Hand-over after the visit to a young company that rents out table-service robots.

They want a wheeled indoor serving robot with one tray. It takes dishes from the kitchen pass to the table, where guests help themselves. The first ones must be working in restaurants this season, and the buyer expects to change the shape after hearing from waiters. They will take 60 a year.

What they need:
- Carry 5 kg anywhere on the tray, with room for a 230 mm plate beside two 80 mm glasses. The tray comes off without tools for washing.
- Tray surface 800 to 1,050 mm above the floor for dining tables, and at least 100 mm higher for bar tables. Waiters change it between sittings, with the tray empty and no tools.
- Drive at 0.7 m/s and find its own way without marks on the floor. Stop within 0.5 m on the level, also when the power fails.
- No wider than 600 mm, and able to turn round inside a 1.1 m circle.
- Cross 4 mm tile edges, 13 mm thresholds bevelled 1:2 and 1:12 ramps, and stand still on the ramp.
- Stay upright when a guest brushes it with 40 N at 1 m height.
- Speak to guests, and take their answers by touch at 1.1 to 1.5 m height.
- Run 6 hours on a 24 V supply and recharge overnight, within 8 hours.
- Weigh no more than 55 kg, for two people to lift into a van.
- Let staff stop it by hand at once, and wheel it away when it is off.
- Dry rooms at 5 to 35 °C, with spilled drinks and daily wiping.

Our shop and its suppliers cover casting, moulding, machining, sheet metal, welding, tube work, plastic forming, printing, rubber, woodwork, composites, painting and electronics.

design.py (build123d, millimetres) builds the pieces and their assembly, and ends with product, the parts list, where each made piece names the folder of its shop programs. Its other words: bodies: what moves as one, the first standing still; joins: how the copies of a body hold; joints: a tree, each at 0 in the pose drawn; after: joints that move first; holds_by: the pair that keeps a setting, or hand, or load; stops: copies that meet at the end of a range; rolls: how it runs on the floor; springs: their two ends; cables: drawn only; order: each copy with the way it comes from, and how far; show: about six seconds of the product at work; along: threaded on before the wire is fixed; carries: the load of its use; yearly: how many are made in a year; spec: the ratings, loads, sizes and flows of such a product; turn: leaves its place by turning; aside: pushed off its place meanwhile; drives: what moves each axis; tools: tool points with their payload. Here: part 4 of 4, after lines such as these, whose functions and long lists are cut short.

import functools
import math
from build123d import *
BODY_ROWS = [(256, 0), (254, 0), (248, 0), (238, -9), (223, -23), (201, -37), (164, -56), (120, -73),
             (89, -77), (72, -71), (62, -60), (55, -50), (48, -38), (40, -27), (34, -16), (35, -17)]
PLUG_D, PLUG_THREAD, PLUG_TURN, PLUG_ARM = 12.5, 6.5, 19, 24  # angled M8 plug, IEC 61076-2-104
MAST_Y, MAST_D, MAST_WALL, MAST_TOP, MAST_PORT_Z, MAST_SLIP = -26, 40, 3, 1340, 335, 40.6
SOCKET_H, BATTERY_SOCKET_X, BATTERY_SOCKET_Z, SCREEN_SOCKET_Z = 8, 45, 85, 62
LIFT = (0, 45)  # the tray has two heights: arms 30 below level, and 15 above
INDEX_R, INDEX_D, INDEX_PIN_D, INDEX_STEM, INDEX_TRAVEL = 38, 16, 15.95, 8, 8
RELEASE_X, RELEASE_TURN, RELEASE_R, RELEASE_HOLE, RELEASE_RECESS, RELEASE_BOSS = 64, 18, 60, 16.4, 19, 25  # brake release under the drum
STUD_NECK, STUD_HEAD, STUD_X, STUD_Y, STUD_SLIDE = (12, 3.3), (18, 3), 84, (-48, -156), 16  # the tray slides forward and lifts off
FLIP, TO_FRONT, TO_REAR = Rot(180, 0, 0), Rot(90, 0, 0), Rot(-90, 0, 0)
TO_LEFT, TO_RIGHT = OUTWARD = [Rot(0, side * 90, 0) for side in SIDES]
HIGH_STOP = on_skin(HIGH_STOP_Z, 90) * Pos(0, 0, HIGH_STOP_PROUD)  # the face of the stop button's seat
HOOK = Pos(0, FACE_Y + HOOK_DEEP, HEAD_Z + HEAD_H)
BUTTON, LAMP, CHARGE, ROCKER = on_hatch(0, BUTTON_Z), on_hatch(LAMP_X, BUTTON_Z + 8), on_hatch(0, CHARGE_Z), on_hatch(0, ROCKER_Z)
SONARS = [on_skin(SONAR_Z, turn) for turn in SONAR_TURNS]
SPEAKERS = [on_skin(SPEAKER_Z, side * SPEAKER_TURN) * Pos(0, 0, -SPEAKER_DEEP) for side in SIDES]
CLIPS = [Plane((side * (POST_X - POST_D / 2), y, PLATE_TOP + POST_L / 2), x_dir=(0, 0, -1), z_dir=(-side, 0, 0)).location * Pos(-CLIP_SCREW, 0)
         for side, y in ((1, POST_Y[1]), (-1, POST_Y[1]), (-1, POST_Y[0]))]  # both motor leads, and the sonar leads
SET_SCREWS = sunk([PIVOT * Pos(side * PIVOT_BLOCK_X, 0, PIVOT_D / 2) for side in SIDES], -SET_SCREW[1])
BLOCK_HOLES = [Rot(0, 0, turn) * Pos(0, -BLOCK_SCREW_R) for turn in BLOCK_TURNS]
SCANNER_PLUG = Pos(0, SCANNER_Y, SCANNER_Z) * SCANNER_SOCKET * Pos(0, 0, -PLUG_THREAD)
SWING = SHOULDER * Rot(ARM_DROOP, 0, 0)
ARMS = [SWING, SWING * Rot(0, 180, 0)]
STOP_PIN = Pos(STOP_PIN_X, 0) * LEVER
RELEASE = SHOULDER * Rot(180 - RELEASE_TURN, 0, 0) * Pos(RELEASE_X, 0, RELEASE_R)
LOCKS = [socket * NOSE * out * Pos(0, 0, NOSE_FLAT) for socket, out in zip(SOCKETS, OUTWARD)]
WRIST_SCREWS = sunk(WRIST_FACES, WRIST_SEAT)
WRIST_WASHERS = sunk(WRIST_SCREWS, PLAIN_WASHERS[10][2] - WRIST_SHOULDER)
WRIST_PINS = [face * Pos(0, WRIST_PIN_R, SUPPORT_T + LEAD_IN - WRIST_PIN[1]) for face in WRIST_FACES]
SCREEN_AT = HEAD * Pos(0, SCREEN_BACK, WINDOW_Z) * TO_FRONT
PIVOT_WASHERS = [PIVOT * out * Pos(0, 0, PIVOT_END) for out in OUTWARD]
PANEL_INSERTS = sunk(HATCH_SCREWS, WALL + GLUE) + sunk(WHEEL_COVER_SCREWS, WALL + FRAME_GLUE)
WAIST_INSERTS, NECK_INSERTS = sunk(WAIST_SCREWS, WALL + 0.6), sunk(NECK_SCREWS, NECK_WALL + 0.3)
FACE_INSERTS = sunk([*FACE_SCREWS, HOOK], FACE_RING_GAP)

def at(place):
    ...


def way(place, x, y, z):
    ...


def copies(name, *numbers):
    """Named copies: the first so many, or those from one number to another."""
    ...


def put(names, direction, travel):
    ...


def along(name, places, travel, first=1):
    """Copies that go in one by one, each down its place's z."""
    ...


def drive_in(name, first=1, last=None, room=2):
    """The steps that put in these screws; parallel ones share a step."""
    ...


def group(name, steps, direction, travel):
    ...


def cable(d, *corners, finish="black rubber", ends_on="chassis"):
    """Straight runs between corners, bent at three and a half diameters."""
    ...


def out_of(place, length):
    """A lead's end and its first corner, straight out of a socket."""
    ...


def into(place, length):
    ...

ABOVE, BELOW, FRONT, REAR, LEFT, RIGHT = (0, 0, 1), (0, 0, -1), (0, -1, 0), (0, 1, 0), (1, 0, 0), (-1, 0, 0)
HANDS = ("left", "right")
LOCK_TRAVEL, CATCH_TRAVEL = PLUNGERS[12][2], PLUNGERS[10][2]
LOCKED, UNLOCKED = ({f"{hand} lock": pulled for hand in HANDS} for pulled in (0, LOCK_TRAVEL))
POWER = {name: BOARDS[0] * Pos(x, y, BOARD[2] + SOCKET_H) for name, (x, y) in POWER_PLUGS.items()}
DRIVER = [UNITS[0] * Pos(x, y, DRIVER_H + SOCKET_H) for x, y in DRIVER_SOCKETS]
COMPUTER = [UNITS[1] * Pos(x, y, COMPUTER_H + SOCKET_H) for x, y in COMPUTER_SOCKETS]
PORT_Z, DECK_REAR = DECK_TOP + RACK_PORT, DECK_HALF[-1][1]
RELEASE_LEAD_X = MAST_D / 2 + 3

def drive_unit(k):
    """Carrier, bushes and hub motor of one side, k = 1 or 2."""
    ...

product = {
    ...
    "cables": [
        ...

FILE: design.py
        cable(4, *out_of(COMPUTER[2], 29), (-3, 70, PORT_Z - 4), (-3, 18, PORT_Z - 4), (-40, -12, PORT_Z - 4), (0, -120, PORT_Z - 4), (0, -120, 215),
              (-65, -65, 215), (-65, -65, 165), (60, -65, 165), *into(SCANNER_PLUG * Pos(PLUG_ARM, 0, PLUG_TURN) * TO_LEFT, 18), finish="blue rubber"),
        *[cable(2.5, *out_of(socket * Pos(4, -6), rise), *into(POWER[f"{hand} brake"], length))
          for hand, socket, rise, length in (("left", DRIVER[3], 16, 44), ("right", DRIVER[2], 16, 34))],
        cable(3, *out_of(POWER["release"], 42), (60, 96, 400), (25, 96, 400), (25, 92, 455), (RELEASE_LEAD_X, MAST_Y, 600), (RELEASE_LEAD_X, MAST_Y, 960),
              (RELEASE_X - 4, MAST_Y, 962), RELEASE * Pos(-4, 1.5, -31)),
        cable(4, *out_of(POWER["stop button"], 33), (60, 85, 450), (50, -70, 620), *into(HIGH_STOP * Pos(2.75, 0, -45) * FLIP, 24)),
        cable(5, *out_of(COMPUTER[1], 37), (0, 62, MAST_PORT_Z), (0, MAST_Y - 4, MAST_PORT_Z), (0, MAST_Y - 4, 1368), (70, -80, 1355), (70, -90, 1270),
              (-50, -90, 1270), (-50, -100, 1366), *into(SCREEN_AT * Pos(0, SCREEN_SOCKET_Z, -SOCKET_H) * FLIP, 30)),
        cable(2.5, *out_of(COMPUTER[5], 20), (-10, 140, 345), (145, 70, 350), *into(SPEAKERS[0] * Pos(0, 29, -22) * FLIP, 20)),
        cable(2.5, *out_of(COMPUTER[3], 16), (-145, 70, 343), *into(SPEAKERS[1] * Pos(0, 29, -22) * FLIP, 20)),
        cable(4, *out_of(POWER["button"], 40), (60, 104, 362), (0, 108, 372), *into(BUTTON * Pos(0, 0, -37) * FLIP, 18)),
        cable(4, *out_of(POWER["stop"], 50), (105, 140, 345), (75, DECK_REAR - 8, 300), (80, 204, 250), (80, 204, 145), (25, 200, 145), (25, 199, 180),
              *into(ROCKER * Pos(5, 0, -26) * FLIP, 22)),
        cable(2.5, *out_of(POWER["lamp"], 30), (70, 105, 395), (20, 110, 365), *into(LAMP * Pos(0, 0, -12.2) * FLIP, 18)),
    ],
    "order": [
        {"put": ["Base plate-1"]},
        *[put([f"Castor {part}-{k}" for part in ("plate", "fork", "wheel")], BELOW, 20) for k in range(1, 5)],
        {"put": copies("Castor screw", 16), "path": [[0, 0, -14], [0, -12, 0], [0, 0, -70]]},  # up past the castors' axles
        put(copies("Battery stop", 2, 4) + copies("Skirt bracket", 2), ABOVE, 20), *drive_in("Bracket screw"),
        put(copies("Guide rod", 4) + copies("Post", 4), ABOVE, 20), *drive_in("Post screw"),
        put(copies("Rod washer", 4), BELOW, 10), *drive_in("Rod screw"), put(copies("Buffer", 2), ABOVE, 170),
        put(copies("Pivot block", 2), ABOVE, 20), *drive_in("Pivot block screw"),  # tightened once the shaft has lined the blocks up
        *drive_unit(1), *drive_unit(2),
        put("Pivot shaft-1", LEFT, 330), *along("Rod washer", PIVOT_WASHERS, 10, 9), *drive_in("Pivot screw"),

        *along("Set screw", SET_SCREWS, 15), put(copies("Buffer", 3, 4), ABOVE, 100),
        put(copies("Spring", 4), ABOVE, 130), put(copies("Spring seat", 4), ABOVE, 100),
        put(copies("Preload nut", 4), ABOVE, 40), put(copies("Preload nut", 5, 8), ABOVE, 40),
        *[put([f"Clip band-{k}", f"Clip liner-{k}"], way(clip, 0, 0, 1), 20) for k, clip in enumerate(CLIPS, 1)], *drive_in("Clip screw"),
        *group("deck", [{"put": ["Mast foot-1"]}, put("Mast-1", ABOVE, 20), put(copies("Rivet nut", 2), REAR, 20), put("Mast bush-1", ABOVE, 15),
                        put("Mast grommet-1", REAR, 15), put("Deck-1", BELOW, 20), *drive_in("Mast bolt"), put(copies("Deck grommet", 2), ABOVE, 15)], ABOVE, 30),
        *drive_in("Deck screw"), put(copies("Rod washer", 5, 8), ABOVE, 10), *drive_in("Rod top screw"),
        *group("rack", [{"put": ["Board rack-1"]}, put(copies("Standoff", 8), FRONT, 15), put("Rack grommet-1", REAR, 15)], ABOVE, 20),
        *drive_in("Rack screw"), put(["Power board-1", "Control board-1"], REAR, 60), *drive_in("Board screw"),
        put(["Wheel driver-1", "Computer-1"], REAR, 240), *drive_in("Unit screw"),
        *group("skirt", [
            {"put": ["Skirt-1"]}, put("Seam frame-1", BELOW, 420), *drive_in("Rim screw"),
            put("Slot roof-1", BELOW, 180), put("Slot floor-1", FRONT, 220), put("Slot wall-1", FRONT, 220), put(["Hatch rail-1", "Hatch sill-1"], FRONT, 40),
            put("Wheel frame-1", RIGHT, 40), put("Wheel frame-2", LEFT, 40),
            *[put(f"Skirt block-{k}", way(hole, 0, 1, 0), 40) for k, hole in enumerate(BLOCK_HOLES, 1)], put(copies("Insert M4", 2), BELOW, 10),
            *along("Insert M3", PANEL_INSERTS, 12),
            *[step for k, sonar in enumerate(SONARS, 1) for step in group(f"sonar {k}", [  # the transducers enter the skirt's holes and locate the holder
                {"put": [f"Sonar holder-{k}"]}, put([f"Sonar board-{k}", *copies("Sonar transducer", 2 * k - 1, 2 * k)], way(sonar, 0, 0, -1), 30),
                *drive_in("Sonar screw", 2 * k - 1, 2 * k)], way(sonar, 0, 0, -1), 30)],
            *[step for k, speaker in enumerate(SPEAKERS, 1) for step in (
                put(f"{HANDS[k - 1].title()} speaker ring-1", way(speaker, 0, 0, -1), 40),
                put([f"Speaker frame-{k}", f"Speaker cone-{k}"], way(speaker, 0, 0, -1), 40))], *drive_in("Speaker screw", room=50),
        ], ABOVE, 1300),
        *drive_in("Skirt screw"), put(copies("Block washer", 2), BELOW, 10), *drive_in("Block screw"),
        *group("scanner", [{"put": ["Scanner plate-1"]}, put("Laser scanner-1", ABOVE, 20), *drive_in("Scanner screw"),
                           put(copies("Scanner post", 4), BELOW, 20), *drive_in("Scanner plate screw"),
                           put("Scanner foot-1", BELOW, 20), *drive_in("Scanner post screw"), put("Scanner plug-1", REAR, 15)], BELOW, 170),
        *drive_in("Scanner foot screw"),
        *group("cone", [{"put": ["Body cone-1"]}, put("Waist ring-1", (0, -0.16, -1), 480), *along("Insert M3", WAIST_INSERTS, 12, 9),
                        put("Stop seat-1", way(HIGH_STOP, 0, 0, 1), 20), put(["Stop button body-1", "Stop button-1"], way(HIGH_STOP, 0, 0, 1), 60),
                        put("Stop button nut-1", way(HIGH_STOP, 0, 0, -1), 50)], ABOVE, 920),
        *drive_in("Cone screw"),
        *group("shoulder housing", [{"put": ["Shoulder housing-1"]}, *along("Insert M3", NECK_INSERTS, 12, 13),
                                    put(["Release button body-1", "Release button-1"], way(RELEASE, 0, 0, 1), 40),
                                    put("Release button nut-1", way(RELEASE, 0, 0, -1), 35)], ABOVE, 470), *drive_in("Waist screw"),
        put("Shoulder block-1", REAR, 100), *drive_in("Saddle screw"),
        *group("arms", [
            {"put": ["Cross shaft-1"]}, put("Index lever-1", LEFT, 120), *along("Stop pin", [SWING * STOP_PIN], 55),
            *group("index pin", [{"put": ["Index pin-1"]}, put("Index spring-1", LEFT, 20)], RIGHT, 30), put("Index cap-1", RIGHT, 70), put("Index button-1", RIGHT, 15),
            *[step for k, (arm, disc) in enumerate(zip(ARMS, ("Shoulder disc-1", "Button disc-1")), 1) for step in (
                *group(f"{HANDS[k - 1]} arm", [{"put": [f"Arm-{k}"]}, put(disc, way(arm, -1, 0, 0), 40), put(f"Arm collar-{k}", way(arm, -1, 0, 0), 40),
                                               *drive_in("Disc screw", 2 * k - 1, 2 * k), put(f"Tray socket-{k}", way(SWING, 0, -1, 0), 35),
                                               *along("Socket pin", [SWING], 40, k)], way(arm, 1, 0, 0), 40),
                *along("Arm pin", [arm], 50, k))],
        ], REAR, 260),
        *drive_in("Index cap screw"), put("Shoulder clamp-1", REAR, 60), put(copies("Clamp washer", 2), REAR, 10), put(copies("Disc spring", 2), REAR, 10),
        *drive_in("Clamp screw"), put("Shoulder cover-1", REAR, 80), *drive_in("Cover screw"),
        *group("support", [{"put": ["Tray support-1"]}, put(["Tray catch body-1", "Tray catch plunger-1"], RIGHT, 30), put("Tray catch nut-1", LEFT, 25)], FRONT, 100),
        *along("Wrist washer", WRIST_WASHERS, 10), *along("Wrist screw", WRIST_SCREWS, 30), *along("Wrist pin", WRIST_PINS, 20),
        *[put([f"Wrist lock body-{k}", f"Wrist lock plunger-{k}"], way(lock, 0, 0, 1), 35) for k, lock in enumerate(LOCKS, 1)],
        {"group": "tray", "steps": [{"put": ["Tray-1"]}, put([*copies("Tray stud", 4), "Tray tooth-1"], BELOW, 10)]},
        {"put": ["@tray"], "path": [[0, -STUD_SLIDE, 0], [0, 0, 30]], "aside": {"Tray catch plunger-1": [-CATCH_TRAVEL, 0, 0]}},
        put("Neck sleeve-1", ABOVE, 260), *drive_in("Neck screw"),
        *group("head", [{"put": ["Head shell-1"]}, put("Ear-1", LEFT, 30), put("Ear-2", RIGHT, 30), put("Crest-1", ABOVE, 60),
                        put("Head cradle-1", FRONT, 240), put(copies("Insert M4", 3, 6), FRONT, 10)], ABOVE, 160),
        *group("head bracket", [{"put": ["Head bracket-1"]}, put(copies("Clinch nut", 4), REAR, 10)], FRONT, 160),
        *drive_in("Head screw"), *drive_in("Cradle screw"),
        *group("screen", [{"put": ["Screen-1"]}, put("Screen plate-1", REAR, 20), *drive_in("Screen screw")], FRONT, 60), *drive_in("Screen plate screw"),
        {"group": "face", "steps": [{"put": ["Face plate-1"]}, put("Screen gasket-1", REAR, 20), *along("Insert M3", FACE_INSERTS, 12, 16), *drive_in("Hook screw")]},
        {"put": ["@face"], "turn": {"at": at(HOOK * Pos(0, -4.5, -2)), "axis": RIGHT, "angle": 6}, "path": [[0, 0, -3], [0, -40, 0]]}, *drive_in("Face screw"),
        put("Battery-1", REAR, 320),  # through the hatch's opening
        *group("rear stop", [{"put": ["Battery stop-1"]}, put("Battery pad-1", FRONT, 10)], REAR, 15), *drive_in("Stop screw"),
        put("Wheel cover-1", LEFT, 30), put("Wheel cover-2", RIGHT, 30),
        *group("hatch", [
            {"put": ["Hatch-1"]}, put(["Power button body-1", "Power button-1"], way(BUTTON, 0, 0, 1), 45), put("Power button nut-1", way(BUTTON, 0, 0, -1), 40),
            put("Charging socket-1", way(CHARGE, 0, 0, 1), 25), put("Charging socket nut-1", way(CHARGE, 0, 0, -1), 20),
            put(["Stop switch housing-1", "Stop switch rocker-1"], way(ROCKER, 0, 0, 1), 30), put("Lamp-1", way(LAMP, 0, 0, -1), 15)], REAR, 70),
        *drive_in("Panel screw"),
    ],
    "show": [
        {"move": {"roll": 600}, "seconds": 1.6},
        {"move": {"roll": 0}, "seconds": 1.6},
        {"move": {**UNLOCKED, "shoulder lock": INDEX_TRAVEL}, "seconds": 0.3},
        {"move": {"shoulder": LIFT[1], "wrist": LIFT[1]}, "seconds": 1},
        {"move": {**LOCKED, "shoulder lock": 0}, "seconds": 0.3},
        {"move": {"roll": 600}, "seconds": 1.6},
    ],
    "carries": [{"on": ["Tray-1"], "newtons": 50}],
    "spec": {"size": [2 * BODY_ROWS[0][0], None, 1450], "grams": 45000, "volts": 24, "watts": 105, "run_hours": 6},
}
